Subject: XY gantry kit for CO2 laser cutters

Hello,

We sell parts to small workshops that build their own CO2 laser cutters. They make the cabinet and buy tube, bed lift, drivers and supplies separately. What they cannot make well is the part that carries the beam over the sheet. Please design an XY gantry kit for it, including the holders for the tube. We expect to sell 300 a year as a mid-priced product, so cost matters, but not above accuracy. A 1300 x 900 mm version should follow later with mostly new lengths.

The head must travel 600 x 400 mm, at 1000 mm/s the long way and 600 mm/s the short way, and reach those speeds within 20 mm. Drivers run on 48 V and are set to 3,600 pulses a motor turn; one pulse may move the head 0.02 mm at most. The head also drags an air hose and its guide, up to 0.5 kg. After a jam or a power cut the gantry must still be square.

Cabinets have a flat bed frame, a rear wall and a tube shelf behind it, all built to your mounting drawing. With tube holders and all movement, the kit must stay within 1100 mm wide, 950 mm deep and 300 mm high. One person lifts it in, so 15 kg at most.

It must take glass tubes of 50 to 80 mm diameter and our stock optics: 25 x 3 mm mirrors and 20 mm lenses of 50.8 mm focal length. Assist air comes at 1 bar through a 6 mm hose. Focus is set by hand, without tools, over at least 25 mm.

The air inside is smoky and dusty, and nothing may need regular greasing near the optics. Only low voltage may reach the gantry.

Regards

---

**What the speeds ask for**

Full speed within 20 mm means v²/2s: 25 m/s² along the long axis (X) and 9 m/s² along the short one (Y). I estimate 1.4 kg for carriage, head and hose, and 6 kg for everything that moves in Y. That needs about 35 N and 54 N before friction and rotor inertia. I size the drives for 80 N running and 190 N peak in X, and for 140 N and 300 N in Y.

**Three belt modules and a folded beam**

Two fixed modules, 730 mm apart, carry a third as the beam. The laser tube stays on its shelf. Mirror 1 stands on a post, mirror 2 rides on the beam's right end and mirror 3 sits in the head, all 167 mm above the feet's soles.

Crossed belts with both motors fixed would take the X motor off the beam. That motor weighs 0.7 kg and costs 0.7 x 9 = 6 N of the 140 N, which does not pay for long belts that cross both axes. The motor rides behind the beam's left end.

**One motor for both ends of the beam**

A motor on each side would save the cross shafts. But a stalled 1.8° stepper slips by four full steps, and at 36 mm a turn that leaves one end 0.72 mm behind. One motor at the rear centre therefore turns both Y pulleys through two 10 mm cross shafts.

The motor stand sits 13.5 mm off centre, so the shafts are 264.5 and 237.5 mm long. At 70 N a side the longer one twists by 0.07 mm at the belt and the shorter by 0.06 mm, so squareness hardly suffers. Four double-disc couplings take up misalignment between stand and rails. Loosening one lets the beam be squared.

**Why 3:1, and why 36 teeth**

Each module's belt lies in a channel on the rail's carriage side and returns through the rail's hollow. A 36-tooth pulley of 3 mm pitch spans that distance and moves 108 mm a turn. Driven directly, a pulse would be 108/3,600 = 0.03 mm, which is too coarse. A 12-tooth pulley would give 36 mm a turn, but its root radius is 4.15 mm, inside a 10 mm shaft. A 16:48 belt stage gives 36 mm a motor turn and 0.01 mm a pulse on both axes.

In X, 80 N needs 80 x 36/2π = 0.46 N m at 1,667 rpm, from a motor with 1.2 N m holding torque. In Y, 140 N needs 0.80 N m at 1,000 rpm, from 2 N m. Steppers lose torque with speed, so both need a test at 48 V.

The Y peak is 300 N x 17.2 mm = 5.2 N m. If one side jams, both couplings on that side see all of it; each hub's M4 clamp should hold about 7 N m, still to be tested. The same peak pulls the reducer belt with 225 N, 17 mm from the motor's face, and bends the 8 mm motor shaft to about 76 MPa. Not in these sums are belt preload, the shaft's flat and a jam that draws the motor's full 2 N m, 6 N m at the hubs, with the rotor's momentum on top. Before release they must be worked out for the hubs, the shaft and the motor's permitted radial load.

**Rollers on rods instead of greased rails**

Recirculating guides are stiffer, but they need accurate seats along the rail and regular grease, which holds smoke. I use hardened 6 mm rods, 33 mm apart, in grooves of the extrusion. The grooves are extruded 0.2 mm wider than the rod, and their lips are rolled down on it. Four U-groove rollers carry each carriage, two of them on eccentric bushes for preload.

The head hangs 47 mm ahead of the X rods. Taking all 14 N of carriage, head and hose there gives 0.66 N m, or 20 N of thrust at each rod.

**Optics that can be aligned and cleaned**

Each mirror lies against a lip in a tilt plate, which two sprung screws pull onto three fine-threaded brass adjusters. The lens sits in a tube that slides 30 mm in a split sleeve, held by one thumb screw. The focus falls about 5 mm below the nozzle: 50.8 less 46 from mid-lens to tip. Air enters below the lens, which an O-ring presses against its shoulder.

**Holding tubes of 50 to 80 mm**

Two pads at 25° carry the tube. A 50 mm tube lies 15/cos 25° = 16.6 mm lower in them than an 80 mm one, so a pinion winds the cradle up by as much as 20 mm. The tube's top lies 31.6 mm lower, and the arch comes down 34 mm. A captive screw then brings a rubber-faced shoe onto the glass.

**Materials and processes at 300 kits**

Rails and feet are 6063 extrusions, sawn to length. Load-carrying blocks and plates are 6061, milled, with inner corners mostly of 2.1 or 4.2 mm radius to suit ordinary cutters. One end housing closes all six module ends, which makes 1,800 a year of one piece. Most flat plates without pockets are laser cut. Belt pulleys are slices of toothed stock, with laser-cut flanges staked on. Keyed shafts are C45, turned and ground; the cross shafts are ground shafting, cut to length.

The tube clamps' base, cradle and arch are moulded in ABS, because ribs, forks and a rack would take long to mill. They need draft, even walls and cores that draw. At 600 of each a year the moulds weigh on the price. The pinion and its knob are sintered in PA12 as one piece.

Motors, motor pulleys, belts, bearings, rollers, optics, switches, connectors and the cable chain are bought.

**Leads, hose and homing**

Only the X motor's lead and one switch lead travel. They lie in a cable chain along the left rail's inner side, at 38 mm radius, 9.5 times the thicker lead's diameter. All leads end at panel sockets and carry 48 or 24 V. The head carries nothing electric. Its chain plate has holes for the builder's hose chain.

Hall switches in the left X stop and the front Y stop home the axes. They are set to trip 3 mm before the buffer is touched.

**Building and servicing it**

Rods are rolled into the rails first, then carriages, housings and belts go on. In the Y drive the endless belt is laid round both pulleys before the output shaft slides in. Left module, cross shafts, drive and right module are pushed together along the shaft line and bolted down. The finished beam goes on next. Mirror 1 on its post and the tube clamps follow; then the beam is squared and the mirrors are aligned from the tube onward.

The head plate comes off with the head on it, which bares the X carriage's eccentric bushes. Each coupling slides back on its cross shaft to free the Y drive.

**Check against the brief**

- Travel: met, 605 x 405 mm between buffers. If the controller keeps the home switches active as limits, 3 mm is lost on each axis, and stops set for just 600 x 400 mm would leave 597 x 397 mm. The right X stop and the front Y stop therefore stand 5 mm farther out, which leaves 602 x 402 mm and makes the kit about 863 mm deep. Whether the switches release within the spare 2 mm is to be checked.
- Speed, and reaching it within 20 mm: to be tested.
- Step: met, 0.01 mm against 0.02 mm.
- Hose load: 0.5 kg is in the force sums; to be tested with the speeds.
- Square after a jam or power cut: to be tested, as it rests on the clamped hubs.
- Room: met, about 985 x 863 mm with the beam at its front stop, and 264 mm high with a tube clamp wound fully up, against 1100 x 950 x 300 mm.
- Mass: estimated at 12.5 kg against 15 kg; to be weighed.
- Tubes and stock optics: met. From 80 to 50 mm the cradle must rise 16.6 mm and can rise 20, and the arch must drop 31.6 mm and can drop 34. The seats are 25.25 mm wide for 25 mm mirrors and 20.25 mm for 20 mm lenses.
- Focus: met, 30 mm by hand against 25 mm.
- Air: the 6 mm hose fits; the seal at 1 bar is to be tested.
- Smoke and grease: bearings are shielded, but rods and rollers lie open; to be tested.
- Low voltage: met, 48 V at most.
- Larger bed: only rails, rods, belts, cross shafts, leads, chain and chain tray change; the longer beam's stiffness is to be tested.
- Cost: not costed.

Weak spots remain. The Y buffers act on the left rail only, so the cross shafts must hold back the right end in a crash. Either that load is shown to stay within the hubs' grip, or the right rail needs two stops as well. Both Y rails guide sideways, so they must be bolted down parallel; how closely is still to be worked out for the mounting drawing. The X carriage clears the Y housings by 1.5 mm, which leaves its lower skirt cut through at two roller pockets, with 3.5 mm walls at the ends. Tolerances and sag have yet to be set against that gap. Belts and couplings are open and rely on the cabinet's lid. Opened during a job, it would leave fingers within their reach, so the mounting drawing must demand a lid over all of them, with a safety switch that cuts the 48 V supply and the laser.

design.py (build123d, millimetres) builds the pieces and their assembly, and ends with product, the parts list, where each made piece names the folder of its shop programs. Its other words: bodies: what moves as one, the first standing still; joins: how the copies of a body hold; joints: a tree, each at 0 in the pose drawn; holds_by: the pair that keeps a setting, or hand, or load; stops: copies that meet at the end of a range; couples: gears, screws, belts and cables; springs: their two ends; cables: drawn only; order: each copy with the way it comes from, and how far; show: about six seconds of the product at work; stands: false if it is held, hung or bolted down; mounted: what a wall, door or bench holds; comes_out: pulls right out; part_of: the larger machine; yearly: how many are made in a year; spec: the ratings, loads, sizes and flows of such a product; drives: what moves each axis; tools: tool points with their payload. Part 1 of 4:

FILE: design.py
"""XY gantry kit for a CO2 laser cutter: three belt modules, two reducers, three mirrors, head and tube clamps."""
import math
from collections import defaultdict

from build123d import *


X_TRAVEL, Y_TRAVEL = 600, 400
RAIL_GAUGE = X_TRAVEL + 130
X_RAIL_L, Y_RAIL_L = X_TRAVEL + 226, Y_TRAVEL + 132
Y_LINE_Z = 69  # Y pulley axes above the soles of the feet
X_LINE_Y, X_LINE_Z = -16, 128
Y_MID_TRAVEL, X_MID_TRAVEL = 4, 10  # the middle of each carriage's travel, before LIMIT_ROOM is added at one end
LIMIT_ROOM = 5  # the right X stop and the front Y stop stand so much farther out, as home switches kept on as limits cost 3
Y_CARRIAGE_Y = X_LINE_Y + 68
HEAD_X, HEAD_Y = 65, X_LINE_Y - 63  # lens axis
LASER_Z = 167  # height of the laser beam
MIRROR_X = X_RAIL_L / 2 + 73
TUBE_Y = Y_RAIL_L / 2 + 171

# ---- Screws: ISO coarse pitches, clearance holes and counterbores
PITCH = {3: 0.5, 4: 0.7, 5: 0.8, 6: 1}
CLEAR = {3: 3.4, 4: 4.5, 5: 5.5, 6: 6.6}
SINK_D = {3: 6.5, 4: 8, 5: 10}
RELIEF = 1.5  # width of a turned thread's undercut
NUT_W, NUT_T = 7, 3.2  # DIN 557 M4 square nut
WASHER_T = {3: 0.5, 4: 0.8, 5: 1}  # ISO 7089

# ---- Belt module. Its own axes: X across, Y along, Z toward the carriage, zero on the line between the pulley axes.
RAIL_W, RAIL_BOTTOM, RAIL_TOP = 38, -23, 20
CHANNEL_W, CHANNEL_FLOOR = 24, 12
SLOT_Z, SLOT_MOUTH, SLOT_W, SLOT_LIP, SLOT_FLOOR = -10.5, 5.2, 7.6, 2, 13.2  # T-slot for M4 square nuts
ROD_D, ROD_X, ROD_Z, ROD_WRAP = 6, 16.5, 16, 1.3
ROD_RELIEF_D, ROD_RELIEF_L, ROD_THREAD_L = CLEAR[3], 2, 6  # each end is tapped M3 behind a relief that leads the screw in
ROD_ENTRY = 0.2  # a groove is extruded so much wider; its lips are then rolled down on the rod from end to end
CAP_D, CAP_L = 10, 9
END_SCREW_X, END_SCREW_Z, BASE_THREAD_L = 16, -19, 10.2
BELT_PITCH, PITCH_OFFSET, TOOTH_DEPTH, BELT_BACK = 3, 0.38, 1.2, 1.3  # HTD 3M
BELT_W, REDUCER_BELT_W = 20, 15
PULLEY_TEETH, REDUCER_TEETH, MOTOR_TEETH = 36, 48, 16
PULLEY_L, PULLEY_SPIGOT_D, PULLEY_SPIGOT_L = BELT_W + 1, 26, 1.3
GUIDE_D, GUIDE_T, STAKE_OUT, STAKE_GROOVE = 37, 0.8, 0.7, (12, 1.2, 0.65)  # a pulley's flanges, and the ring punch's mark (radius, width, depth)
SHAFT_D = 10  # ground to k5 where it runs in bearings
KEY_W, KEY_L, KEY_FLOOR, KEYWAY_TO = 3, 14, 3.2, 6.4  # DIN 6885 A; the seat's floor and the keyway's roof from the axis
KEY_TOP = KEY_FLOOR + KEY_W
BEARING_D, BEARING_W, FLANGE_D, FLANGE_T, INNER_RING_D = 22, 6, 25, 1.5, 13.8  # F6900
HOUSING_W, HOUSING_TOP, HOUSING_BACK, HOUSING_NOSE = 44, 22, -24, 27
HOUSING_BORE = BEARING_D  # H7: the belt's pull stands still, so only the inner rings are pressed
END_FLOAT = 0.1  # under each bearing's flange, so that no pair is preloaded
HOUSING_SEAT = 9  # where the corner screws' heads bear
HOUSING_HOLES = [(-14, 11.5), (-14, -11.5), (18.5, 0)]  # M3 in both side faces, round the bearing
HOUSING_GROOVES, GROOVE_W, GROOVE_DEEP = (-6.5, 0, 6.5), 1, 0.5
POCKET_W, POCKET_R, POCKET_CORNER = 25, 20.4, 4.2
SPACER_D, SPACER_BORE, SPACER_L = 13, 10.1, HOUSING_W / 2 - BEARING_W - PULLEY_L / 2 - PULLEY_SPIGOT_L
Y_DRIVE_SHAFT_L, X_DRIVE_SHAFT_L = 64, 76

# ---- Carriages, in the module's axes
ROLLER_D, ROLLER_W, ROLLER_HUB_L, ROLLER_X = 17, 8, 10, ROD_X + 10.5  # SG15 on a 6 mm rod
DECK_BOTTOM, DECK_TOP = 22, 32
SKIRT_X, SKIRT_BOTTOM, STRIKER_L, STRIKER_BOTTOM = 21, 9, 66, -4
ROLLER_POCKET_D, NEAR_ROLLER_Y = 19, 20
Y_CARRIAGE_W, Y_CARRIAGE_L, Y_ROLLER_Y = 84, 104, 40
X_CARRIAGE_UP, X_CARRIAGE_DOWN, X_CARRIAGE_L, X_ROLLER_Y, LEDGE_X = 38, 35.5, 114, 44, -18
BUSH_D, BUSH_L, BUSH_AF, BUSH_HEAD, BUSH_SINK, ECCENTRIC = 8, 6.8, 10, 2.5, 3, 0.5
ANCHOR_W, ANCHOR_L, ANCHOR_TOP, WING_BOTTOM = 36, 9, 31.5, 24.5
ANCHOR_GAP, GRIP_TEETH, TONGUE_TOP = 1.5, 6, DECK_BOTTOM - 0.3  # each anchor can be set from 0 to 3 off the carriage
GRIP_START, Y_ANCHOR_FACE = ANCHOR_L - GRIP_TEETH * BELT_PITCH, Y_CARRIAGE_L / 2 - ANCHOR_L - ANCHOR_GAP
EAR_BOTTOM, CLAMP_BOTTOM, CLAMP_LEG = 20.5, 13, 1.3
CLAMP_SCREW_X, CLAMP_SCREW_Z, TENSION_X, TENSION_Z, JACK_Z = 14, 28.7, 5, 25, 28.5
STOP_T, STOP_OUT, STOP_TOP, STOP_SEAT = 11, 36, 17, 24
STOP_LUG_W, STOP_LUG_OUT, STOP_LUG_GAP = 5, 1.8, 5
BUFFER_D, BUFFER_L, BUFFER_FLOOR, BUFFER_X, BUFFER_Z = 11, 10, 4, 28.5, 10.5
SWITCH_Z, SWITCH_PITCH, SWITCH_L, SWITCH_OUT = 0, 0.5, 18, 4.5  # it trips 3 before the buffer is touched, and lies behind the buffer screw's head
MAGNET_D, MAGNET_T, GLUE_PLAY = 4, 2, 0.1

# ---- Feet and beam brackets
FOOT_L, FOOT_W, FOOT_TAPER, FOOT_FLANGE, FOOT_WAIST, FOOT_WALL = 85, 64, 15, 5, 52, 5
FOOT_H = Y_LINE_Z + RAIL_BOTTOM
FOOT_Y, FOOT_HOLE_Y, FOOT_SCREW_X, FOOT_BOLT_X = Y_RAIL_L / 2 - 52.5, 35, 15, 25
BRACKET_X, BRACKET_DEEP, BRACKET_H, SHELF_L = (-14, 38), 37, 36, 18.5
BRACKET_HOLES = [(-8, 29), (11, 29), (32.5, 12.5)]  # from the rail's middle and the beam's back
BRACKET_BEAM_X, BRACKET_SEAT, BUSH_ACCESS_D = (1.5, 20.5), 9, 15
SHELF_T = X_LINE_Z - RAIL_W / 2 - Y_LINE_Z - DECK_TOP

# ---- Motors and reducers. 16:48 and a 108 mm pulley give 36 mm a motor turn on both axes.
MOTOR_W, MOTOR_HOLES, MOTOR_PILOT, MOTOR_SHAFT_D, MOTOR_SHAFT_L, MOTOR_FLANGE = 57, 47.14, 38.1, 8, 21, 5  # NEMA 23, with the 8 shaft for belt drives
HEADER_W, HEADER_T, HEADER_L, PLUG_W, PLUG_T, PLUG_L, PLUG_IN = 20, 9, 10, 17, 6, 14, 7  # JST VH socket on a motor's rear bell
PLUG_OFF_AXIS, PLUG_GRIP = (MOTOR_W + HEADER_T) / 2, 0.06
X_MOTOR_L, Y_MOTOR_L = 56, 80
PLATE_T, TEETH_L, HUB_D, HUB_L, REDUCER_KEY_Z = 8, 16, 22.5, 7, 14
X_CENTRES, Y_CENTRES = 75, 68.8  # for belts 249-3M and 237-3M
COVER_R, COVER_SMALL_R, COVER_H, COVER_WALL, DRAFT = 30, 21, 24, 2, 1
COVER_EARS, COVER_EAR_T = [(0, X_CENTRES + 32), (35, 28)], 3.7
DRIVE_Y = Y_RAIL_L / 2 - HOUSING_BACK
STAND_X, STAND_Z = 13.5, 21  # middle and underside of the Y drive's stand
STAND_W, STAND_FRONT, STAND_WALL, STAND_BASE_T, STAND_BACK_T, STAND_H = 66, -32, 44, 10, 14, 156
BLOCK_W, BLOCK_L, BLOCK_GAP, BLOCK_TOP, BLOCK_FLOOR = 53, 56, 25, 27, -27
BLOCK_BOTTOM = STAND_Z + STAND_BASE_T - Y_LINE_Z
BLOCK_HOLES = [(x, y) for x in (-19.5, 19.5) for y in (-18, 18)]
BEARING_SUNK = BLOCK_W / 2 - (TEETH_L + HUB_L) / 2 - SPACER_L - BEARING_W
CAP_PLATE_D, CAP_PLATE_T, CAP_BORE, CAP_CIRCLE, CAP_SCREWS = 50, 6, 19, 39, 6
BACK_SCREW_X, BACK_SCREW_SINK, MOTOR_PLATE_SCREWS = 22, 5.5, (-18, 2)
GUSSET_T, GUSSET_HOLES = 6, [(6, 5), (STAND_WALL + 7, 22), (STAND_WALL + 7, 50)]
SOCKET_D, SOCKET_L, SOCKET_TAIL, SOCKET_NUT_T = 16, 12, 12, 3  # GX16 panel socket
STAND_SOCKET, STAND_SOCKET_WALL = (14, 90), 3
STAND_SOCKET_FLOOR = STAND_WALL + STAND_BACK_T - STAND_SOCKET_WALL
WALL_BOLTS = [(x, z) for x in (-26, 26) for z in (36, 112)]  # M6
BRIDGE_H, BRIDGE_CHAMFER = 10, 4
COUPLING_D, COUPLING_HUB_L, COUPLING_JAW_L, COUPLING_RING_L, COUPLING_RING_BORE = 32, 15.5, 10, 5, 12
COUPLING_SLIT, COUPLING_CROSS_SLIT, COUPLING_SCREW_R, COUPLING_SEAT = 1.8, 1, 10, 4.5
DISC_D, DISC_BORE, DISC_T, DISC_BOLT_R, DISC_HEAD_ROOM, DISC_THREAD_L, DISC_TWIST = 30, 14, 0.3, 11, 6.2, 5, 45
DISC_GAP = DISC_T + 2 * WASHER_T[3]
OUTPUT_SHAFT_L, SHAFT_GAP = 112, 8
OUTER_COUPLING_X = RAIL_GAUGE / 2 + HOUSING_W / 2 - Y_DRIVE_SHAFT_L - SHAFT_GAP / 2
INNER_COUPLING_X = (OUTPUT_SHAFT_L + SHAFT_GAP) / 2

# ---- Mirror mounts. Their own axes: zero on the mirror's face, Z out through its back.
MIRROR_D, MIRROR_T, MIRROR_THREAD, MIRROR_THREAD_L, FINE_PITCH = 25, 3, 26, 4.3, 0.75
TILT_L, TILT_W, TILT_LIP, TILT_BACK, TILT_GAP = 56, 42, 1, 6, 2
MOUNT_FACE = -TILT_LIP - TILT_GAP
ADJUSTERS, RING_SCREWS = [(22, 15), (22, -15), (-22, 15)], [(10.9, 10.9), (-10.9, -10.9)]
SPRING_SCREWS = [(0, 16.5), (13, -16.5)]  # their pull lies within the three adjusters; the second stands clear of the port's wall
MIRROR_RING_BORE, MIRROR_RING_L, MIRROR_COLLAR = 18, TILT_BACK - MIRROR_T, (24.5, 5)
ADJUSTER_L, ADJUSTER_PITCH, ADJUSTER_HEAD, LOCK_NUT_D, LOCK_NUT_T = 18, 0.5, (8, 5), 9, 3
SPRING_D, SPRING_WIRE, SPRING_L, SPRING_FREE = 5.2, 0.7, 10, 13
PORT_D, PORT_SET = 24, 22  # beam ports, and their distance from the block's square corner
LINK_W, LINK_T, LINK_TOP, LINK_BOTTOM, LINK_HOLE_X, LINK_OFFSET = 42, 6, -12, -69, 11.5, -4.5
LINK_UPPER, LINK_LOWER = -16.5, -64
ARM_T, POST_W, POST_T, POST_H, POST_FOOT_T, POST_SCREW_Y = 6, 36, 10, 125, 8, 10
POST_GROOVE_X = 4

# ---- Head, from the lens axis and the laser beam's height
HEAD_PLATE_T, HEAD_SLIDE_T, SLIDE_SCREW_X, SLIDE_SCREW_Z, BLOCK_SCREW_X, BLOCK_SCREW_Z = 6, 4, 28, -36, 14.5, -32
HEAD_PLATE_HOLES = [(x, y) for x in (-11, 14) for y in (-46, 46)]  # in the module's axes
CHAIN_PLATE_T, CHAIN_SCREW_Y, CHAIN_SCREW_Z = 2, (-48, -6), 27
HOSE_CHAIN_AT = (36, -4.5)
HEAD_BOTTOM, SPIGOT_D, SPIGOT_L, HEAD_PORT_D = -45, 28, 8, 25
SLEEVE_D, SLEEVE_L, LUG_W, LUG_OUT, SLIT_W, CROSS_SLIT_Z, CROSS_SLIT_T, PINCH_Y, PINCH_Z = 30, 40, 14, 23, 2.6, -19, 1.5, -18.5, -29
HEAD_BOTTOM_W, SLEEVE_FLANGE_T, SLEEVE_SCREWS = 32, 4, [(x, y) for x in (-12, 12) for y in (-16.5, 16.5)]
LENS_TUBE_D, LENS_TUBE_BORE, LENS_TUBE_L, LENS_TUBE_Z, FOCUS_TRAVEL = 24, 17, 60, -115, 30
LENS_D, LENS_T, LENS_SEAT, LENS_THREAD, LENS_THREAD_L, LENS_RING_BORE, LENS_RING_L = 20, 2, 17, 21, 14.8, 15, 6
NOZZLE_D, NOZZLE_BODY, NOZZLE_L, NOZZLE_SPIGOT, AIR_Z = 25, 13, 30, 6, -6.5
NOZZLE_BORES = [(12, -10), (6, -21), (4, -26), (2.5, -NOZZLE_L)]  # diameter, and where it ends: each clears the focused beam
THUMB_THREAD_L, THUMB_NECK_L, THUMB_HEAD = 12.5, 12, (10, 5)

# ---- Tube clamps, for tubes of 50 to 80: X along the tube, zero under the base. They are drawn with an 80 tube's axis on the laser beam.
TUBE_D, TUBE_Z, CLAMP_X = 80, 118, (-RAIL_GAUGE / 2 + 114, RAIL_GAUGE / 2 - 199)
LIFT_DOWN, LIFT_UP, ARCH_DROP = 3, 20, 34  # a 50 tube lies 16.6 lower in the cradle, and its top 31.6
BASE_W, BASE_L, BASE_H, BASE_WALL, RISER_H, RISER_L = 64, 124, 13, 3, 55, 120
BASE_SLOTS = [(x, y) for x in (-21, 21) for y in (-32, 32)]
CRADLE_T, CRADLE_W, RIB_T, WEB_T, TONGUE_W, TONGUE_Z, SHOULDER_Z = 18, 116, 2.5, 3, 84, 11, RISER_H + LIFT_DOWN
RISER_SCREW_Y, RISER_SCREW_Z, RISER_SLOT_W, BOSS_Z, BOSS_R = 28, 45, 4, 62, 7
RISER_SLOT = (RISER_SCREW_Z - LIFT_UP - CLEAR[3] / 2, RISER_SCREW_Z + LIFT_DOWN + 1 + CLEAR[3] / 2)
PINION_Y, PINION_Z, MODULE, PINION_TEETH, PRESSURE_ANGLE, PINION_W, RACK_W, BACKLASH = -4, 43, 1.5, 10, 25, 8, 6, 0.3
KNOB_D, KNOB_L, KNOB_END, KNOB_HOLES, KNOB_PLAY = 22, 11, 47, (8.3, 18.5), 0.3
CLIP_GROOVE, CLIP_D, CLIP_T, CLIP_MOUTH = 6, 12, 0.7, 5.2  # DIN 6799
LEG_Y, LEG_BOTTOM, LEG_SCREW_Z, LEG_PLAY = 50, 95.5, 101.5, 0.3
FORK_T, FORK_IN, FORK_ROOT, FORK_TOP, FORK_SLIT, FORK_DRAFT = 22, 42, 90, 114, 2, 0.5
ARCH_T, ARCH_BAND, ARCH_SPRING, ARCH_SHOULDER, ARCH_CROWN, ARCH_TOP = 16, 10, 145, (39, 167), 16, 181
PAD_L, PAD_W, PAD_T, PAD_ANGLE = 25, 17, 5, 25
SHOE_W, SHOE_L, SHOE_FLOOR, SHOE_GAP, SHOE_LIP, SHOE_SOCKET = 20, 24, 5, ARCH_T + 0.4, 4, 4
TOP_PAD_T, CLAMP_SCREW_L, TIP_D, TIP_L, NECK_D, NECK_L, PIN_D, PIN_L = 3, 22, 3.2, 0.8, 2, 1.7, 1.5, 8
PIN_MOUTH_D, PIN_MOUTH_L = 2, 5  # leads the pin and its punch in

X, Y, Z = Vector(1, 0, 0), Vector(0, 1, 0), Vector(0, 0, 1)
SIDES = (-1, 1)
UP_FROM = (Align.CENTER, Align.CENTER, Align.MIN)
ROOT2 = math.sqrt(2)


def pitch_radius(teeth):
    return teeth * BELT_PITCH / (2 * math.pi)


def tip_radius(teeth):
    return pitch_radius(teeth) - PITCH_OFFSET


BELT_IN = tip_radius(PULLEY_TEETH)
BELT_OUT = BELT_IN + BELT_BACK


# ---------------------------------------------------------------- sketches and features that many pieces use
def outline(points, plane=Plane.XY):
    """A closed sketch through (x, y) or (x, y, corner radius)."""
    with BuildSketch() as sketch:
        Polygon(*[p[:2] for p in points], align=None)
        for x, y, radius in (p for p in points if len(p) == 3):
            fillet(sketch.vertices().sort_by_distance((x, y, 0))[0], radius)
    face = sketch.face()
    return plane * (face if face.normal_at().Z > 0 else -face)


def rectangle(x0, x1, y0, y1, radius=0, plane=Plane.XY):
    return outline([(x, y, radius) if radius else (x, y) for x, y in ((x0, y0), (x1, y0), (x1, y1), (x0, y1))], plane)


def slot(at, length, width, angle=0, plane=Plane.XY):
    with BuildSketch() as sketch:
        with Locations(at):
            SlotOverall(length, width, rotation=angle)
    return plane * sketch.face()


def both_sides(half):
    """The points of a symmetric outline from those of its right half."""
    return [*half, *[(-p[0], *p[1:]) for p in reversed(half)]]


def lobe(big, small, centres, plane=Plane.XY):
    """Two circles and their tangents: the big one at zero, the small one along Y."""
    lean = math.asin((big - small) / centres)
    c, s = math.cos(lean), math.sin(lean)
    with BuildSketch() as sketch:
        with BuildLine():
            ThreePointArc((-big * c, big * s), (0, -big), (big * c, big * s))
            Line((big * c, big * s), (small * c, centres + small * s))
            ThreePointArc((small * c, centres + small * s), (0, centres + small), (-small * c, centres + small * s))
            Line((-small * c, centres + small * s), (-big * c, big * s))
        make_face()
    return plane * sketch.face()


def toothed(teeth):
    """The section of HTD 3M pulley stock."""
    tip, groove = tip_radius(teeth), 0.95
    with BuildSketch() as sketch:
        Circle(tip)
        with PolarLocations(tip - TOOTH_DEPTH + 2 * groove, teeth):
            SlotOverall(4 * groove, 2 * groove, mode=Mode.SUBTRACT)
    return sketch.face()


def turned(points):
    """Revolves (radius, z) about Z."""
    revolve(outline(points, Plane.XZ), Axis.Z)


def bar(d, z0, z1, edge=0.5):
    turned([(0, z0), (d / 2 - edge, z0), (d / 2, z0 + edge), (d / 2, z1 - edge), (d / 2 - edge, z1), (0, z1)])


def hole(at, way, d, depth):
    with Locations(Plane(origin=at, z_dir=way)):
        Cylinder(d / 2, depth, align=UP_FROM, mode=Mode.SUBTRACT)


def tapped(at, way, size, depth):
    """A blind thread, with the tap drill's run-on under it."""
    hole(at, way, size, depth)
    hole(at, way, size - PITCH[size], depth + 2 * PITCH[size])


def counterbored(at, way, size, sink, depth):
    hole(at, way, CLEAR[size], depth)
    hole(at, way, SINK_D[size], sink)


def countersunk(at, way, size, depth):
    with Locations(Plane(origin=at, z_dir=-Vector(way))):
        Cone(CLEAR[size] / 2, 1.12 * size, 1.12 * size - CLEAR[size] / 2, align=(Align.CENTER, Align.CENTER, Align.MAX), mode=Mode.SUBTRACT)
    hole(at, way, CLEAR[size], depth)


def lead_in(at, way, d, edge=0.4):
    with Locations(Plane(origin=at, z_dir=way)):
        Cone(d / 2 + edge, d / 2, edge, align=UP_FROM, mode=Mode.SUBTRACT)


def cut(sketch, amount, **how):
    extrude(sketch, amount, mode=Mode.SUBTRACT, **how)


def key_outline(z):
    """A parallel key on the +X side of a 10 mm shaft, on the floor of its seat."""
    return slot((0, z), KEY_L, KEY_W, 90, Plane.YZ.offset(KEY_FLOOR))


def keyway(z, length):
    cut(rectangle(0, KEYWAY_TO, -KEY_W / 2, KEY_W / 2, plane=Plane.XY.offset(z)), length)


# ---------------------------------------------------------------- belt modules
def rail_section(entry=0.0):
    """The extrusion, seen along it: belt channel, two rod grooves, two T-slots and the hollow for the returning belt."""
    side, lip, neck = RAIL_W / 2, RAIL_W / 2 - SLOT_LIP, ROD_X + ROD_WRAP
    t_slot = [(side, SLOT_Z - SLOT_MOUTH / 2), (lip, SLOT_Z - SLOT_MOUTH / 2), (lip, SLOT_Z - SLOT_W / 2), (SLOT_FLOOR, SLOT_Z - SLOT_W / 2)]
    t_slot += [(x, 2 * SLOT_Z - z) for x, z in reversed(t_slot)]
    with BuildSketch() as section:
        add(outline(both_sides([(side, RAIL_BOTTOM, 0.8), *t_slot, (side, 3, 0.8), (16.3, 6.5, 0.8), (16.3, 10, 0.8), (neck, 11.5), (neck, RAIL_TOP),
                                (CHANNEL_W / 2, RAIL_TOP, 0.5), (CHANNEL_W / 2, CHANNEL_FLOOR, 0.5)])))
        add(outline(both_sides([(11.3, -20.5, 1), (11.3, -4.5, 1), (16.8, -4.5, 1), (16.8, 2.2, 1), (14.1, 5.7, 1), (14.1, 9.5, 1)])), mode=Mode.SUBTRACT)
        with Locations(*[(k * (ROD_X + entry / 2), ROD_Z) for k in SIDES]):
            Circle((ROD_D + entry) / 2, mode=Mode.SUBTRACT)
    return section.face()


def rail(length, base_holes, entry):
    with BuildPart() as part:
        extrude(Plane.XZ * rail_section(entry), length / 2, both=True)
        for end in SIDES:
            # the rod grooves stop short, so that the caps sit on bare rod
            cut(rectangle(-RAIL_W, RAIL_W, end * length / 2, end * (length / 2 - CAP_L), plane=Plane.XY.offset(ROD_Z - CAP_D / 2 - 0.1)), CAP_D)
            for side in SIDES:
                tapped((side * END_SCREW_X, end * length / 2, END_SCREW_Z), -end * Y, 3, 8)
        for x, y in base_holes:
            hole((x, y, RAIL_BOTTOM), Z, 4, BASE_THREAD_L)
    return part.part


def make_y_rail(entry=0.0):
    return rail(Y_RAIL_L, [(side * FOOT_SCREW_X, end * FOOT_Y + k * FOOT_HOLE_Y) for side in SIDES for end in SIDES for k in SIDES], entry)


def make_x_rail(entry=0.0):
    return rail(X_RAIL_L, [(-FOOT_SCREW_X, -(side * RAIL_GAUGE / 2 + x)) for side in SIDES for x in BRACKET_BEAM_X], entry)


def rod(length):
    """Hardened shafting; the housings' upper screws go into its ends."""
    with BuildPart() as part:
        bar(ROD_D, -length / 2, length / 2)
        for end in SIDES:
            hole((0, 0, end * length / 2), -end * Z, ROD_RELIEF_D, ROD_RELIEF_L)
            tapped((0, 0, end * (length / 2 - ROD_RELIEF_L)), -end * Z, 3, ROD_THREAD_L)
    return part.part


def make_y_rod():
    return rod(Y_RAIL_L)


def make_x_rod():
    return rod(X_RAIL_L)


def ring(outer, inner, length):
    with BuildPart() as part:
        with BuildSketch():
            Circle(outer / 2)
            Circle(inner / 2, mode=Mode.SUBTRACT)
        extrude(amount=length)
    return part.part


def make_rod_cap():
    return ring(CAP_D, ROD_D, CAP_L)


def housing_outline(inset=0.0):
    with BuildSketch() as sketch:
        add(outline([(HOUSING_BACK - inset, RAIL_BOTTOM), (13, RAIL_BOTTOM, 3), (HOUSING_NOSE, -15, 5), (HOUSING_NOSE, 5, 5), (11, HOUSING_TOP, 2), (HOUSING_BACK - inset, HOUSING_TOP)]))
        if inset:
            offset(amount=-inset)
    return sketch.face()


def pulley_pocket():
    """Round about the pulley, so that it clears the flanges and leads the belt's end round when the belt is threaded."""
    with BuildPart() as part:
        extrude(slot((HOUSING_BACK, 0), 2 * (POCKET_R - HOUSING_BACK), 2 * POCKET_R, plane=Plane.YZ), POCKET_W / 2, both=True)
        fillet([edge for edge in part.edges() if abs(edge.center().X) > 1], POCKET_CORNER)
    return part.part


def make_end_housing():
    """Zero on the pulley axis, nose toward +Y. The same piece closes both ends of all three modules."""
    half = HOUSING_W / 2
    with BuildPart() as part:
        extrude(Plane.YZ * housing_outline(), half, both=True)
        for x in HOUSING_GROOVES:
            cut(Plane.YZ.offset(x) * (housing_outline() - housing_outline(GROOVE_DEEP)), GROOVE_W / 2, both=True)
        add(pulley_pocket(), mode=Mode.SUBTRACT)
        hole((-half, 0, 0), X, HOUSING_BORE, HOUSING_W)
        for side in SIDES:
            face, inward = Plane.YZ.offset(side * half), -side * X
            hole((side * half, 0, 0), inward, FLANGE_D + 0.4, FLANGE_T + END_FLOAT)
            lead_in((side * (half - FLANGE_T - END_FLOAT), 0, 0), inward, HOUSING_BORE)
            for y, z in HOUSING_HOLES:
                tapped((side * half, y, z), inward, 3, 6.5)
            # open corners for the screw heads, and the notch that lets nuts into the T-slot
            cut(rectangle(HOUSING_SEAT, 40, ROD_Z - 5, 40, 2.1, face), 8.5, dir=inward)
            cut(rectangle(HOUSING_SEAT, 40, -40, END_SCREW_Z + 5, 2.1, face), 9, dir=inward)
            cut(rectangle(-40, HOUSING_BACK + 6.5, SLOT_Z - SLOT_W / 2, SLOT_Z + SLOT_W / 2, 2.1, face), 8.6, dir=inward)
            for x, z in ((ROD_X, ROD_Z), (END_SCREW_X, END_SCREW_Z)):
                hole((side * x, HOUSING_BACK, z), Y, CLEAR[3], HOUSING_SEAT - HOUSING_BACK)
    return part.part


def belt_pulley_blank():
    """A spigot at each end takes a flange."""
    half = PULLEY_L / 2 + PULLEY_SPIGOT_L
    with BuildPart() as part:
        extrude(toothed(PULLEY_TEETH), PULLEY_L / 2, both=True)
        Cylinder(PULLEY_SPIGOT_D / 2, 2 * half)
        hole((0, 0, -half), Z, SHAFT_D, 2 * half)
        for end in SIDES:
            lead_in((0, 0, end * half), -end * Z, SHAFT_D)
        keyway(-half, 2 * half)
        hole((0, 0, 0), X, 4, BELT_IN + 1)  # the set screw bears on the key and takes up its play
    return part.part


def make_belt_pulley():
    """As staked: a ring punch spreads each spigot's rim over its flange."""
    rim, (r, wide, deep) = PULLEY_SPIGOT_D / 2, STAKE_GROOVE
    with BuildPart() as part:
        add(belt_pulley_blank())
        for end in SIDES:
            under, face = end * (PULLEY_L / 2 + GUIDE_T), end * (PULLEY_L / 2 + PULLEY_SPIGOT_L)
            turned([(rim, under), (rim + STAKE_OUT, under), (rim + STAKE_OUT, face), (rim, face)])
            revolve(outline([(r - wide / 2, face), (r + wide / 2, face), (r, face - end * deep)], Plane.XZ), Axis.Z, mode=Mode.SUBTRACT)
    return part.part


def make_pulley_flange():
    """It turns with the pulley, and keeps the belt's edge off housing and rail."""
    return ring(GUIDE_D, PULLEY_SPIGOT_D + 0.1, GUIDE_T)


def make_spacer():
    return ring(SPACER_D, SPACER_BORE, SPACER_L)


def shaft(length, keys):
    with BuildPart() as part:
        bar(SHAFT_D, 0, length)
        for z in keys:
            cut(key_outline(z), KEY_W)
    return part.part


def make_idler_shaft():
    return shaft(HOUSING_W, [HOUSING_W / 2])


def make_y_drive_shaft():
    return shaft(Y_DRIVE_SHAFT_L, [HOUSING_W / 2])


def make_x_drive_shaft():
    return shaft(X_DRIVE_SHAFT_L, [HOUSING_W / 2, HOUSING_W + PLATE_T + 1 + REDUCER_KEY_Z])


def roller_places(far):
    """Two rollers on eccentric bushes at the striker's side, two fixed ones opposite."""
    return [(ROLLER_X, end * NEAR_ROLLER_Y) for end in SIDES], [(-ROLLER_X, end * far) for end in SIDES]


def carriage_features(near, far, length, far_roller_y, anchor_y):
    """The deck, with a long skirt on one side and on the other a short deep one that strikes the buffers."""
    extrude(rectangle(-far, near, -length / 2, length / 2, 1, Plane.XY.offset(DECK_BOTTOM)), DECK_TOP - DECK_BOTTOM)
    extrude(outline([(-far, -length / 2, 1), (-SKIRT_X, -length / 2), (-SKIRT_X, length / 2), (-far, length / 2, 1)], Plane.XY.offset(SKIRT_BOTTOM)), DECK_BOTTOM - SKIRT_BOTTOM)
    extrude(rectangle(SKIRT_X, near, -STRIKER_L / 2, STRIKER_L / 2, plane=Plane.XY.offset(STRIKER_BOTTOM)), DECK_BOTTOM - STRIKER_BOTTOM)
    adjusted, fixed = roller_places(far_roller_y)
    for x, y in adjusted + fixed:
        cut(slot((x - math.copysign(4, x), y), ROLLER_POCKET_D + 8, ROLLER_POCKET_D, plane=Plane.XY.offset(STRIKER_BOTTOM)), DECK_BOTTOM - STRIKER_BOTTOM)
    for x, y in adjusted:
        hole((x, y + math.copysign(ECCENTRIC, y), DECK_TOP), -Z, BUSH_D, DECK_TOP - DECK_BOTTOM)
        hole((x, y + math.copysign(ECCENTRIC, y), DECK_TOP), -Z, 16, BUSH_SINK)
    for end in SIDES:
        for side in SIDES:
            tapped((side * TENSION_X, end * anchor_y, TENSION_Z), -end * Y, 3, 8)
    hole((BUFFER_X, STRIKER_L / 2, SWITCH_Z), -Y, MAGNET_D + GLUE_PLAY, 5)  # for the home switch's magnet


def bracket_holes():
    """In a Y carriage; each stands twice, as the left carriage is the right one turned round."""
    back = X_LINE_Y - RAIL_BOTTOM - Y_CARRIAGE_Y
    return [(k * x, k * (back + y)) for x, y in BRACKET_HOLES for k in SIDES]


def make_y_carriage():
    with BuildPart() as part:
        carriage_features(Y_CARRIAGE_W / 2, Y_CARRIAGE_W / 2, Y_CARRIAGE_L, Y_ROLLER_Y, Y_ANCHOR_FACE)
        for end in SIDES:
            cut(rectangle(-ANCHOR_W / 2 - 0.5, ANCHOR_W / 2 + 0.5, end * Y_ANCHOR_FACE, end * Y_CARRIAGE_L, 2.1, Plane.XY.offset(DECK_BOTTOM)), DECK_TOP - DECK_BOTTOM)
        for x, y in roller_places(Y_ROLLER_Y)[1]:
            hole((x, y, DECK_TOP), -Z, 5, DECK_TOP - DECK_BOTTOM)
        for x, y in bracket_holes():
            tapped((x, y, DECK_TOP), -Z, 4, 6.6) if abs(x) > SKIRT_X else hole((x, y, DECK_TOP), -Z, 4, DECK_TOP - DECK_BOTTOM)
    return part.part


def make_x_carriage():
    half, ledge_top = X_CARRIAGE_L / 2, DECK_TOP + HEAD_PLATE_T
    with BuildPart() as part:
        carriage_features(X_CARRIAGE_UP, X_CARRIAGE_DOWN, X_CARRIAGE_L, X_ROLLER_Y, half)
        # the head plate stands on this ledge
        extrude(outline([(-X_CARRIAGE_DOWN, -half, 1), (LEDGE_X, -half), (LEDGE_X, half), (-X_CARRIAGE_DOWN, half, 1)], Plane.XY.offset(DECK_TOP)), HEAD_PLATE_T)
        for x, y in roller_places(X_ROLLER_Y)[1]:
            hole((x, y, ledge_top), -Z, 5, ledge_top - DECK_BOTTOM)
            # the roller's pocket runs straight out through the lower skirt
            cut(rectangle(-X_CARRIAGE_DOWN, x, y - ROLLER_POCKET_D / 2, y + ROLLER_POCKET_D / 2, plane=Plane.XY.offset(SKIRT_BOTTOM)), DECK_BOTTOM - SKIRT_BOTTOM)
        for end in SIDES:
            tapped((-ROLLER_X, end * 12, ledge_top), -Z, 4, 8)
        for x, y in HEAD_PLATE_HOLES:
            hole((x, y, DECK_TOP), -Z, 4, DECK_TOP - DECK_BOTTOM)
        for y in CHAIN_SCREW_Y:
            tapped((X_CARRIAGE_UP, y, CHAIN_SCREW_Z), -X, 3, 7)
    return part.part


def make_eccentric_bush():
    """Zero under the hexagon. Turning it moves its roller onto the rod; the roller's screw locks it."""
    with BuildPart() as part:
        with BuildSketch():
            RegularPolygon(BUSH_AF / 2, 6, major_radius=False)
        extrude(amount=BUSH_HEAD)
        turned([(0, 0), (0, -BUSH_L), (BUSH_D / 2 - 0.32, -BUSH_L), (BUSH_D / 2 - 0.02, -BUSH_L + 0.3), (BUSH_D / 2 - 0.02, 0)])
        hole((0, -ECCENTRIC, BUSH_HEAD), -Z, 5, BUSH_HEAD + BUSH_L)
    return part.part


def make_belt_anchor():
    """Its back at Y = 0. The tongue lies on the belt's back; two screws draw it toward the carriage to tension the belt, and a jack screw locks it."""
    tongue = BELT_W / 2 - 0.2
    with BuildPart() as part:
        extrude(rectangle(-ANCHOR_W / 2, ANCHOR_W / 2, 0, ANCHOR_L, 2, Plane.XY.offset(WING_BOTTOM)), ANCHOR_TOP - WING_BOTTOM)
        extrude(rectangle(-tongue, tongue, 0, ANCHOR_L, plane=Plane.XY.offset(BELT_OUT)), WING_BOTTOM - BELT_OUT)
        extrude(rectangle(-tongue, tongue, GRIP_START, 0, plane=Plane.XY.offset(BELT_OUT)), TONGUE_TOP - BELT_OUT)
        hole((0, 0, JACK_Z), Y, 3, ANCHOR_L)
        for side in SIDES:
            counterbored((side * CLAMP_SCREW_X, ANCHOR_L / 2, ANCHOR_TOP), -Z, 3, ANCHOR_TOP - CLAMP_SCREW_Z, ANCHOR_TOP - WING_BOTTOM)
            counterbored((side * TENSION_X, ANCHOR_L, TENSION_Z), -Y, 3, 3.5, ANCHOR_L)
    return part.part


def make_belt_clamp():
    """A stirrup under the belt, grooved for its teeth. Its ears seat solidly on the anchor, which shuts the teeth in."""
    inside = BELT_W / 2 + 0.1
    with BuildPart() as part:
        extrude(rectangle(-ANCHOR_W / 2, ANCHOR_W / 2, 0, ANCHOR_L, 2, Plane.XY.offset(EAR_BOTTOM)), WING_BOTTOM - EAR_BOTTOM)
        extrude(rectangle(-inside - CLAMP_LEG, inside + CLAMP_LEG, GRIP_START, ANCHOR_L, plane=Plane.XY.offset(CLAMP_BOTTOM)), EAR_BOTTOM - CLAMP_BOTTOM)
        cut(rectangle(-inside, inside, GRIP_START, ANCHOR_L, plane=Plane.XY.offset(BELT_IN)), WING_BOTTOM)
        for k in range(GRIP_TEETH):
            cut(slot((0, GRIP_START + (k + 0.5) * BELT_PITCH), 2 * inside - 0.1, 1.8, plane=Plane.XY.offset(BELT_IN)), -TOOTH_DEPTH)
        for side in SIDES:
            hole((side * CLAMP_SCREW_X, ANCHOR_L / 2, WING_BOTTOM), -Z, 3, WING_BOTTOM - EAR_BOTTOM)
    return part.part


def make_stop_bracket():
    """In the module's axes, on the rail's +X side; it slides in the T-slot to set the travel, and two lugs in the slot's mouth keep it from turning."""
    side = RAIL_W / 2
    with BuildPart() as part:
        extrude(outline([(side, RAIL_BOTTOM), (STOP_OUT - 2.5, RAIL_BOTTOM, 2.1), (STOP_OUT - 2.5, RAIL_BOTTOM - 9), (STOP_OUT, RAIL_BOTTOM - 9), (STOP_OUT, STOP_TOP, 1),
                         (side + 3, STOP_TOP, 1), (side + 3, 6, 4.2), (side, 3)], Plane.XZ), STOP_T / 2, both=True)
        for end in SIDES:
            extrude(rectangle(end * STOP_LUG_GAP / 2, end * STOP_T / 2, SLOT_Z - STOP_LUG_W / 2, SLOT_Z + STOP_LUG_W / 2, plane=Plane.YZ.offset(side)), -STOP_LUG_OUT)
        counterbored((STOP_OUT, 0, SLOT_Z), -X, 4, STOP_OUT - STOP_SEAT, STOP_OUT - side)
        hole((STOP_OUT, 0, SLOT_Z + 9), -X, 2.5, 3)
        hole((BUFFER_X, -STOP_T / 2, BUFFER_Z), Y, 3, STOP_T)
        hole((BUFFER_X, -STOP_T / 2, SWITCH_Z), Y, 5, STOP_T)  # M5 x 0.5 for a home switch
    return part.part


def make_buffer():
    with BuildPart() as part:
        turned([(CLEAR[3] / 2, 0), (BUFFER_D / 2, 0), (BUFFER_D / 2 - 0.2, BUFFER_L, 0.8), (3.3, BUFFER_L), (3.1, BUFFER_FLOOR), (CLEAR[3] / 2, BUFFER_FLOOR)])
    return part.part


def foot_section():
    half, waist, inner, top = FOOT_L / 2, FOOT_WAIST / 2, FOOT_WAIST / 2 - FOOT_WALL, FOOT_H - FOOT_FLANGE
    with BuildSketch() as section:
        add(outline(both_sides([(half, 0, 0.5), (half, FOOT_FLANGE, 0.5), (waist, FOOT_FLANGE, 4), (waist, top, 4), (half, top, 0.5), (half, FOOT_H, 0.5)])))
        add(rectangle(-inner, inner, FOOT_FLANGE, top, 2), mode=Mode.SUBTRACT)
        with Locations(*[(y, z) for y in (-9.5, 9.5) for z in (FOOT_FLANGE + 1, top - 1)]):
            Circle(5)
    return section.face()


def make_foot():
    """A length of extrusion whose ends are sawn to a taper."""
    top, lean = FOOT_H - FOOT_FLANGE, FOOT_H * math.tan(math.radians(FOOT_TAPER))
    with BuildPart() as part:
        extrude(Plane.YZ * foot_section(), FOOT_W / 2, both=True)
        for side in SIDES:
            cut(outline([(side * FOOT_W / 2, 0), (side * FOOT_W / 2, FOOT_H), (side * (FOOT_W / 2 - lean), FOOT_H)], Plane.XZ), FOOT_L, both=True)
            for end in SIDES:
                hole((side * FOOT_SCREW_X, end * FOOT_HOLE_Y, top - 1), Z, CLEAR[4], FOOT_FLANGE + 1)
                hole((side * FOOT_SCREW_X, end * FOOT_HOLE_Y, 0), Z, CLEAR[5], FOOT_FLANGE + 1)  # lets a hex key through to the screw above
                hole((side * FOOT_BOLT_X, end * FOOT_HOLE_Y, 0), Z, CLEAR[6], FOOT_FLANGE + 1)
    return part.part


def make_beam_bracket():
    """Zero on the Y carriage, under the beam's back face; the beam lies in its rebate."""
    with BuildPart() as part:
        extrude(rectangle(*BRACKET_X, -SHELF_L, BRACKET_DEEP, 2), SHELF_T)
        extrude(outline([(BRACKET_X[0], 0), (BRACKET_X[1], 0), (BRACKET_X[1], BRACKET_DEEP, 2), (BRACKET_X[0], BRACKET_DEEP, 2)]), BRACKET_H)
        for x, y in BRACKET_HOLES:
            counterbored((x, y, BRACKET_H), -Z, 4, 16.5, BRACKET_H)
        for x in BRACKET_BEAM_X:
            counterbored((x, RAIL_BOTTOM - SLOT_Z, 0), Z, 4, SHELF_T - 3, SHELF_T)
            counterbored((x, BRACKET_DEEP, SHELF_T + RAIL_W / 2 - FOOT_SCREW_X), -Y, 4, BRACKET_DEEP - BRACKET_SEAT, BRACKET_DEEP)
        # lets a socket down to the right carriage's front eccentric bush
        hole((ROLLER_X, Y_CARRIAGE_Y - NEAR_ROLLER_Y - ECCENTRIC - X_LINE_Y + RAIL_BOTTOM, 0), Z, BUSH_ACCESS_D, BRACKET_H)
    return part.part


# ---------------------------------------------------------------- reducers
def motor_holes():
    return [(a * MOTOR_HOLES / 2, b * MOTOR_HOLES / 2) for a in SIDES for b in SIDES]


def make_reducer_pulley():
    with BuildPart() as part:
        extrude(toothed(REDUCER_TEETH), TEETH_L)
        Cylinder(HUB_D / 2, TEETH_L + HUB_L, align=UP_FROM)
        hole((0, 0, 0), Z, SHAFT_D, TEETH_L + HUB_L)
        lead_in((0, 0, 0), Z, SHAFT_D)
        lead_in((0, 0, TEETH_L + HUB_L), -Z, SHAFT_D)
        keyway(0, TEETH_L + HUB_L)
        hole((0, 0, TEETH_L + HUB_L / 2), X, 4, HUB_D / 2)
    return part.part


def make_reducer_plate():
    """Zero on the X drive shaft, on top of the left housing. The motor slides in slots to tension the belt."""
    end, (ear_x, ear_y) = COVER_EARS[0][1] + 6, COVER_EARS[1]
    with BuildPart() as part:
        extrude(outline([(COVER_R, 0), (COVER_R, ear_y - 14, 4.2), (ear_x + 6, ear_y - 5, 3), (ear_x + 6, ear_y + 5, 3), (COVER_R, ear_y + 14, 4.2),
                         (COVER_R, end, 4), (-COVER_R, end, 4), (-COVER_R, 0)]), PLATE_T)
        Cylinder(COVER_R, PLATE_T, align=UP_FROM)
        hole((0, 0, 0), Z, 16, PLATE_T)
        for y, z in HOUSING_HOLES:
            counterbored((-y, -z, PLATE_T), -Z, 3, 3.5, PLATE_T)
        cut(slot((0, X_CENTRES), MOTOR_PILOT + 4.2, MOTOR_PILOT + 0.2, 90), PLATE_T)
        for x, y in motor_holes():
            cut(slot((x, X_CENTRES + y), CLEAR[4] + 4, CLEAR[4], 90), PLATE_T)
            cut(slot((x, X_CENTRES + y), 8.4 + 4, 8.4, 90, Plane.XY.offset(PLATE_T)), -3)
        for (x, y), size in zip(COVER_EARS, (4, 3)):
            hole((x, y, 0), Z, size, PLATE_T)
    return part.part


def cover_body(inset, height):
    """The cover's drafted outside, or with an inset the room in it."""
    lean = height * math.tan(math.radians(DRAFT))
    with BuildPart() as part:
        loft([lobe(COVER_R - inset - k * lean, COVER_SMALL_R - inset - k * lean, X_CENTRES, Plane.XY.offset(k * height)) for k in (0, 1)], ruled=True)
    return part.part


def cover_room():
    return cover_body(COVER_WALL, COVER_H - COVER_WALL)


def make_reducer_cover():
    top, lean = Plane.XY.offset(COVER_H), math.degrees(math.asin((COVER_R - COVER_SMALL_R) / X_CENTRES))
    with BuildPart() as part:
        add(cover_body(0, COVER_H))
        for (x, y), size, angle in zip(COVER_EARS, (4, 3), (90, 0)):
            extrude(slot((x - 8 * (angle == 0), y - 8 * (angle == 90)), 26, 10, angle), COVER_EAR_T, taper=DRAFT)
            hole((x, y, 0), Z, CLEAR[size], COVER_EAR_T)
        add(cover_room(), mode=Mode.SUBTRACT)
        # windows: hub, six round it, a trapezium and an oval over the motor pulley
        hole((0, 0, COVER_H), -Z, HUB_D + 1.5, COVER_WALL)
        for k in range(6):
            cut(outline([(14, -2.5, 1), (23, -6, 1), (23, 6, 1), (14, 2.5, 1)], top.rotated((0, 0, 60 * k - 10))), -COVER_WALL)
        cut(outline([(-12, 32, 1), (12, 32, 1), (8, 55, 1), (-8, 55, 1)], top), -COVER_WALL)
        cut(slot((0, X_CENTRES), 28, 20, 90, top), -COVER_WALL)
        # vents, open to the top so that the mould draws them
        vents = [Plane(origin=(0, 0, COVER_H)).rotated((0, 0, a)) for a in range(-180, 1, 30)]
        vents += [Plane(origin=(-side * d * math.sin(math.radians(lean)) * math.cos(math.radians(lean)), d * math.cos(math.radians(lean)) ** 2, COVER_H),
                        x_dir=(side * math.cos(math.radians(lean)), math.sin(math.radians(lean)), 0)) for side in SIDES for d in range(12, 73, 11)]
        for plane in vents:
            cut(rectangle(COVER_R - 3.2, COVER_R + 3, -1.1, 1.1, plane=plane), -15, taper=DRAFT)
    return part.part


def make_stand_base():
    """The stand's pieces share their axes: X from its middle, Y from the shaft, Z from its underside."""
    with BuildPart() as part:
        extrude(outline([(-STAND_W / 2, STAND_FRONT, 1), (STAND_W / 2, STAND_FRONT, 1), (STAND_W / 2, STAND_WALL), (-STAND_W / 2, STAND_WALL)]), STAND_BASE_T)
        for x, y in BLOCK_HOLES:
            counterbored((x, y, 0), Z, 5, 5.5, STAND_BASE_T)
        for side in SIDES:
            tapped((side * BACK_SCREW_X, STAND_WALL, STAND_BASE_T / 2), -Y, 5, 10)
        tapped((-STAND_W / 2, *GUSSET_HOLES[0]), X, 4, 7.5)
    return part.part


def make_stand_back():
    """Four M6 bolts come through slots in the cabinet's rear wall, from the tube's compartment, where nothing of the drive is in their way; the two upper slots are spare.
    The motor plate slides on it to tension the belt. No head stands proud of its back; the wall has a window for the socket and the motor plate's two screws."""
    back = Plane.XZ.offset(-STAND_WALL - STAND_BACK_T)
    plate_x, motor_z = -BLOCK_GAP / 2 - PLATE_T / 2, Y_LINE_Z + Y_CENTRES - STAND_Z
    with BuildPart() as part:
        extrude(rectangle(-STAND_W / 2, STAND_W / 2, 0, STAND_H, 1, back), STAND_BACK_T)
        cut(rectangle(-21, 21, STAND_H - 28, STAND_H - BRIDGE_H, 4.2, back), STAND_BACK_T)
        for side in SIDES:
            corner = side * STAND_W / 2
            cut(outline([(corner, STAND_WALL), (corner - side * BRIDGE_CHAMFER, STAND_WALL), (corner, STAND_WALL + BRIDGE_CHAMFER)], Plane.XY.offset(STAND_H)), -BRIDGE_H)
            cut(slot((side * 27, STAND_H - 21), 20, CLEAR[6], 90, back), STAND_BACK_T)
            hole((side * BACK_SCREW_X, STAND_WALL, STAND_BASE_T / 2), Y, CLEAR[5], STAND_BACK_T)
            cut(slot((side * BACK_SCREW_X, 0), STAND_BASE_T + SINK_D[5], SINK_D[5], 90, back), BACK_SCREW_SINK)
        for z in MOTOR_PLATE_SCREWS:
            cut(slot((plate_x, motor_z + z), CLEAR[4] + 4, CLEAR[4], 90, back), STAND_BACK_T)
            cut(slot((plate_x, motor_z + z), 8.4 + 4, 8.4, 90, back), 6)
        hole((STAND_SOCKET[0], STAND_WALL, STAND_SOCKET[1]), Y, SOCKET_D + 0.2, STAND_BACK_T)
        hole((STAND_SOCKET[0], STAND_WALL, STAND_SOCKET[1]), Y, 22, STAND_SOCKET_FLOOR - STAND_WALL)  # the socket's thread stands free behind the plate
        for x, z in WALL_BOLTS:
            hole((x, STAND_WALL, z), Y, 6, STAND_BACK_T)
        hole((0, STAND_WALL + STAND_BACK_T / 2, STAND_H), -Z, 6, 10)  # a spare M6
        for y, z in GUSSET_HOLES[1:]:
            tapped((-STAND_W / 2, y, z), X, 4, 7.5)
    return part.part


def make_stand_gusset():
    rear = STAND_WALL + STAND_BACK_T
    with BuildPart() as part:
        extrude(outline([(0, 0), (rear, 0), (rear, 60), (STAND_WALL, 60), (0, 11)]), GUSSET_T)
        for y, z in GUSSET_HOLES:
            countersunk((y, z, 0), Z, 4, GUSSET_T)
    return part.part


def cap_holes():
    return [(CAP_CIRCLE / 2 * math.cos(a), CAP_CIRCLE / 2 * math.sin(a)) for a in (2 * math.pi * k / CAP_SCREWS for k in range(CAP_SCREWS))]

def make_reducer_block():
    """Zero on the output shaft; the big pulley turns between its two cheeks."""
    half = BLOCK_W / 2
    with BuildPart() as part:
        extrude(outline(both_sides([(BLOCK_L / 2, BLOCK_BOTTOM), (BLOCK_L / 2, BLOCK_TOP - 9), (BLOCK_L / 2 - 14, BLOCK_TOP)]), Plane.YZ), half, both=True)
        cut(rectangle(-BLOCK_GAP / 2, BLOCK_GAP / 2, -BLOCK_L, BLOCK_L, plane=Plane.XY.offset(BLOCK_FLOOR)), BLOCK_L)
        hole((-half, 0, 0), X, HOUSING_BORE, BLOCK_W)
        for side in SIDES:
            hole((side * half, 0, 0), -side * X, FLANGE_D + 0.4, BEARING_SUNK + FLANGE_T + END_FLOAT)
            lead_in((side * (half - BEARING_SUNK - FLANGE_T - END_FLOAT), 0, 0), -side * X, HOUSING_BORE)
            for y, z in cap_holes():
                tapped((side * half, y, z), -side * X, 3, 7)
        for x, y in BLOCK_HOLES:
            tapped((x, y, BLOCK_BOTTOM), Z, 5, 9)
    return part.part


def make_bearing_cap():
    """Its spigot shuts the bearing's flange in without clamping it."""
    spigot, end = FLANGE_D / 2 + 0.15, END_FLOAT - BEARING_SUNK
    with BuildPart() as part:
        turned([(CAP_BORE / 2, end), (spigot - 0.4, end), (spigot, end + 0.4), (spigot, 0), (CAP_PLATE_D / 2, 0),
                (CAP_PLATE_D / 2, CAP_PLATE_T - 1), (CAP_PLATE_D / 2 - 1, CAP_PLATE_T), (CAP_BORE / 2, CAP_PLATE_T)])
        for x, y in cap_holes():
            hole((x, y, 0), Z, CLEAR[3], CAP_PLATE_T)
    return part.part


def make_motor_plate():
    """Zero on the Y motor's axis, X toward the stand's back."""
    half = MOTOR_W / 2
    with BuildPart() as part:
        extrude(outline([(-half, -half - 10, 2), (STAND_WALL, -half - 10), (STAND_WALL, half - 18), (half + 4, half - 18, 4.2), (half + 4, half, 2), (-half, half, 2)]), PLATE_T)
        hole((0, 0, 0), Z, MOTOR_PILOT + 0.1, PLATE_T)
        lead_in((0, 0, 0), Z, MOTOR_PILOT + 0.1)
        for x, y in motor_holes():
            hole((x, y, 0), Z, 4, PLATE_T)
        for y in MOTOR_PLATE_SCREWS:
            tapped((STAND_WALL, y, PLATE_T / 2), -X, 4, 9.5)
    return part.part


OUTPUT_KEY_Z = (OUTPUT_SHAFT_L - TEETH_L - HUB_L) / 2 + REDUCER_KEY_Z


def make_output_shaft():
    return shaft(OUTPUT_SHAFT_L, [OUTPUT_KEY_Z])


def cross_shaft_length(side):
    return OUTER_COUPLING_X - INNER_COUPLING_X - side * STAND_X - SHAFT_GAP


def make_left_cross_shaft():
    return shaft(cross_shaft_length(-1), [])


def make_right_cross_shaft():
    return shaft(cross_shaft_length(1), [])


def disc_bolts(angle):
    """The two opposite bolts that hold a coupling's disc to its hub (0) or to the ring (90)."""
    return [Vector(side * DISC_BOLT_R, 0, 0).rotate(Axis.Z, angle) for side in SIDES]


def make_coupling_hub():
    """Zero on the face toward the disc. Beyond the cross slit it is a jaw that an M4 screw (12.9, 4.5 N m) draws shut: it holds about 7 N m on its shaft."""
    r, root = COUPLING_D / 2, COUPLING_HUB_L - COUPLING_JAW_L
    with BuildPart() as part:
        bar(COUPLING_D, 0, COUPLING_HUB_L, 0.3)
        hole((0, 0, 0), Z, SHAFT_D, COUPLING_HUB_L)
        lead_in((0, 0, COUPLING_HUB_L), -Z, SHAFT_D)
        for at in disc_bolts(0):
            tapped(at, Z, 3, DISC_THREAD_L)
        for at in disc_bolts(90):  # the heads of the ring's bolts lie free in these
            hole(at, Z, DISC_HEAD_ROOM, COUPLING_HUB_L)
        cut(rectangle(0, COUPLING_D, -COUPLING_D, COUPLING_D, plane=Plane.XY.offset(root)), -COUPLING_CROSS_SLIT)
        cut(rectangle(0, COUPLING_D, -COUPLING_SLIT / 2, COUPLING_SLIT / 2, plane=Plane.XY.offset(root)), COUPLING_JAW_L)
        at = Vector(COUPLING_SCREW_R, 0, root + COUPLING_JAW_L / 2)
        hole(at, Y, CLEAR[4], r)
        hole(at + COUPLING_SEAT * Y, Y, 7.4, r)
        hole(at, -Y, 4, r)
    return part.part


def make_coupling_ring():
    """It floats between the two discs, whose bolts are turned against each other."""
    with BuildPart() as part:
        bar(COUPLING_D, -COUPLING_RING_L / 2, COUPLING_RING_L / 2, 0.3)
        hole((0, 0, -COUPLING_RING_L / 2), Z, COUPLING_RING_BORE, COUPLING_RING_L)
        for twist in (0, DISC_TWIST):
            for angle, d in ((0, DISC_HEAD_ROOM), (90, 3)):
                for at in disc_bolts(twist + angle):
                    hole(at - Z * COUPLING_RING_L / 2, Z, d, COUPLING_RING_L)
    return part.part


def make_coupling_disc():
    """Stiff in torsion, it bends between its bolts: a cross shaft may lie 3 mm out of line, and 0.3 along it."""
    with BuildPart() as part:
        add(ring(DISC_D, DISC_BORE, DISC_T))
        for at in disc_bolts(0) + disc_bolts(90):
            hole(at, Z, 3.2, DISC_T)
    return part.part


# ---------------------------------------------------------------- mirror mounts
def make_tilt_plate():
    with BuildPart() as part:
        extrude(rectangle(-TILT_L / 2, TILT_L / 2, -TILT_W / 2, TILT_W / 2, 2, Plane.XY.offset(-TILT_LIP)), TILT_LIP + TILT_BACK)
        hole((0, 0, TILT_BACK), -Z, MIRROR_D - 2, TILT_LIP + TILT_BACK)
        hole((0, 0, TILT_BACK), -Z, MIRROR_THREAD - FINE_PITCH, TILT_BACK)  # seat for a 25 x 3 mirror
        hole((0, 0, TILT_BACK), -Z, MIRROR_THREAD, MIRROR_THREAD_L)
        for places, d in ((ADJUSTERS, 4), (SPRING_SCREWS, CLEAR[3]), (RING_SCREWS, 3)):
            for x, y in places:
                hole((x, y, TILT_BACK), -Z, d, TILT_LIP + TILT_BACK)
    return part.part


def spanner_holes(circle, z):
    for side in SIDES:
        hole((side * circle / 2, 0, z), -Z, 1.2, 1.5)


def make_mirror_ring():
    """Its collar stands out of the tilt plate; the heads of two screws lock the rim."""
    d, high = MIRROR_COLLAR
    with BuildPart() as part:
        bar(MIRROR_THREAD, 0, MIRROR_RING_L, 0.4)
        bar(d, 0, MIRROR_RING_L + high, 0.4)
        hole((0, 0, 0), Z, MIRROR_RING_BORE, MIRROR_RING_L + high)
        spanner_holes(21, MIRROR_RING_L + high)
    return part.part


def make_adjuster():
    """M4 x 0.5, zero at its tip; the head is knurled."""
    with BuildPart() as part:
        turned([(0, 0), (1, 0), (2, 1), (2, ADJUSTER_L - RELIEF), (1.6, ADJUSTER_L - RELIEF), (1.6, ADJUSTER_L), (0, ADJUSTER_L)])
        bar(ADJUSTER_HEAD[0], ADJUSTER_L, ADJUSTER_L + ADJUSTER_HEAD[1])
    return part.part


def make_lock_nut():
    with BuildPart() as part:
        bar(LOCK_NUT_D, 0, LOCK_NUT_T, 0.4)
        hole((0, 0, 0), Z, 4, LOCK_NUT_T)
    return part.part


def make_mirror_spring():
    return ring(SPRING_D, SPRING_D - 2 * SPRING_WIRE, SPRING_L)


def spring_holes(mount):
    for x, y in SPRING_SCREWS:
        tapped(mount.from_local_coords((x, y, MOUNT_FACE)), -mount.z_dir, 3, 7)


# A mirror block has its own axes: the laser beam comes in along Y and leaves along X; the link plate is on its -Y face.
BLOCK_MOUNT = Plane(origin=(0, 0, 0), x_dir=(-1, 1, 0), z_dir=(1, 1, 0))
HEAD_MOUNT = Plane(origin=(0, 0, 0), x_dir=(1, 0, 1), z_dir=(-1, 0, 1))


def make_mirror_block():
    tip = PORT_SET + MOUNT_FACE * ROOT2
    with BuildPart() as part:
        extrude(outline([(-PORT_SET, -PORT_SET, 1.5), (tip - 1.5, -PORT_SET), (tip - 1.5, -PORT_SET + 1.5), (-PORT_SET + 1.5, tip - 1.5), (-PORT_SET, tip - 1.5)]), TILT_W / 2, both=True)
        hole((-PORT_SET, 0, 0), X, PORT_D, 2 * PORT_SET)
        hole((0, -PORT_SET, 0), Y, PORT_D, 2 * PORT_SET)
        spring_holes(BLOCK_MOUNT)
        for side in SIDES:
            for z in (LINK_UPPER, -LINK_UPPER):
                tapped((LINK_OFFSET + side * LINK_HOLE_X, -PORT_SET, z), Y, 3, 7)
    return part.part


def make_link_plate():
    """Carries a mirror block at the height of the laser beam."""
    half = LINK_W / 2
    with BuildPart() as part:
        extrude(outline(both_sides([(half - 4, LINK_BOTTOM, 2), (half, LINK_BOTTOM + 8, 4), (half, LINK_TOP, 3), (8, LINK_TOP, 2), (5, LINK_TOP - 3, 4.2)])), LINK_T)
        cut(slot((0, -41), 36, 25, 90), LINK_T)
        for side in SIDES:
            for y in (LINK_UPPER, LINK_LOWER):
                hole((side * LINK_HOLE_X, y, 0), Z, CLEAR[3], LINK_T)
    return part.part
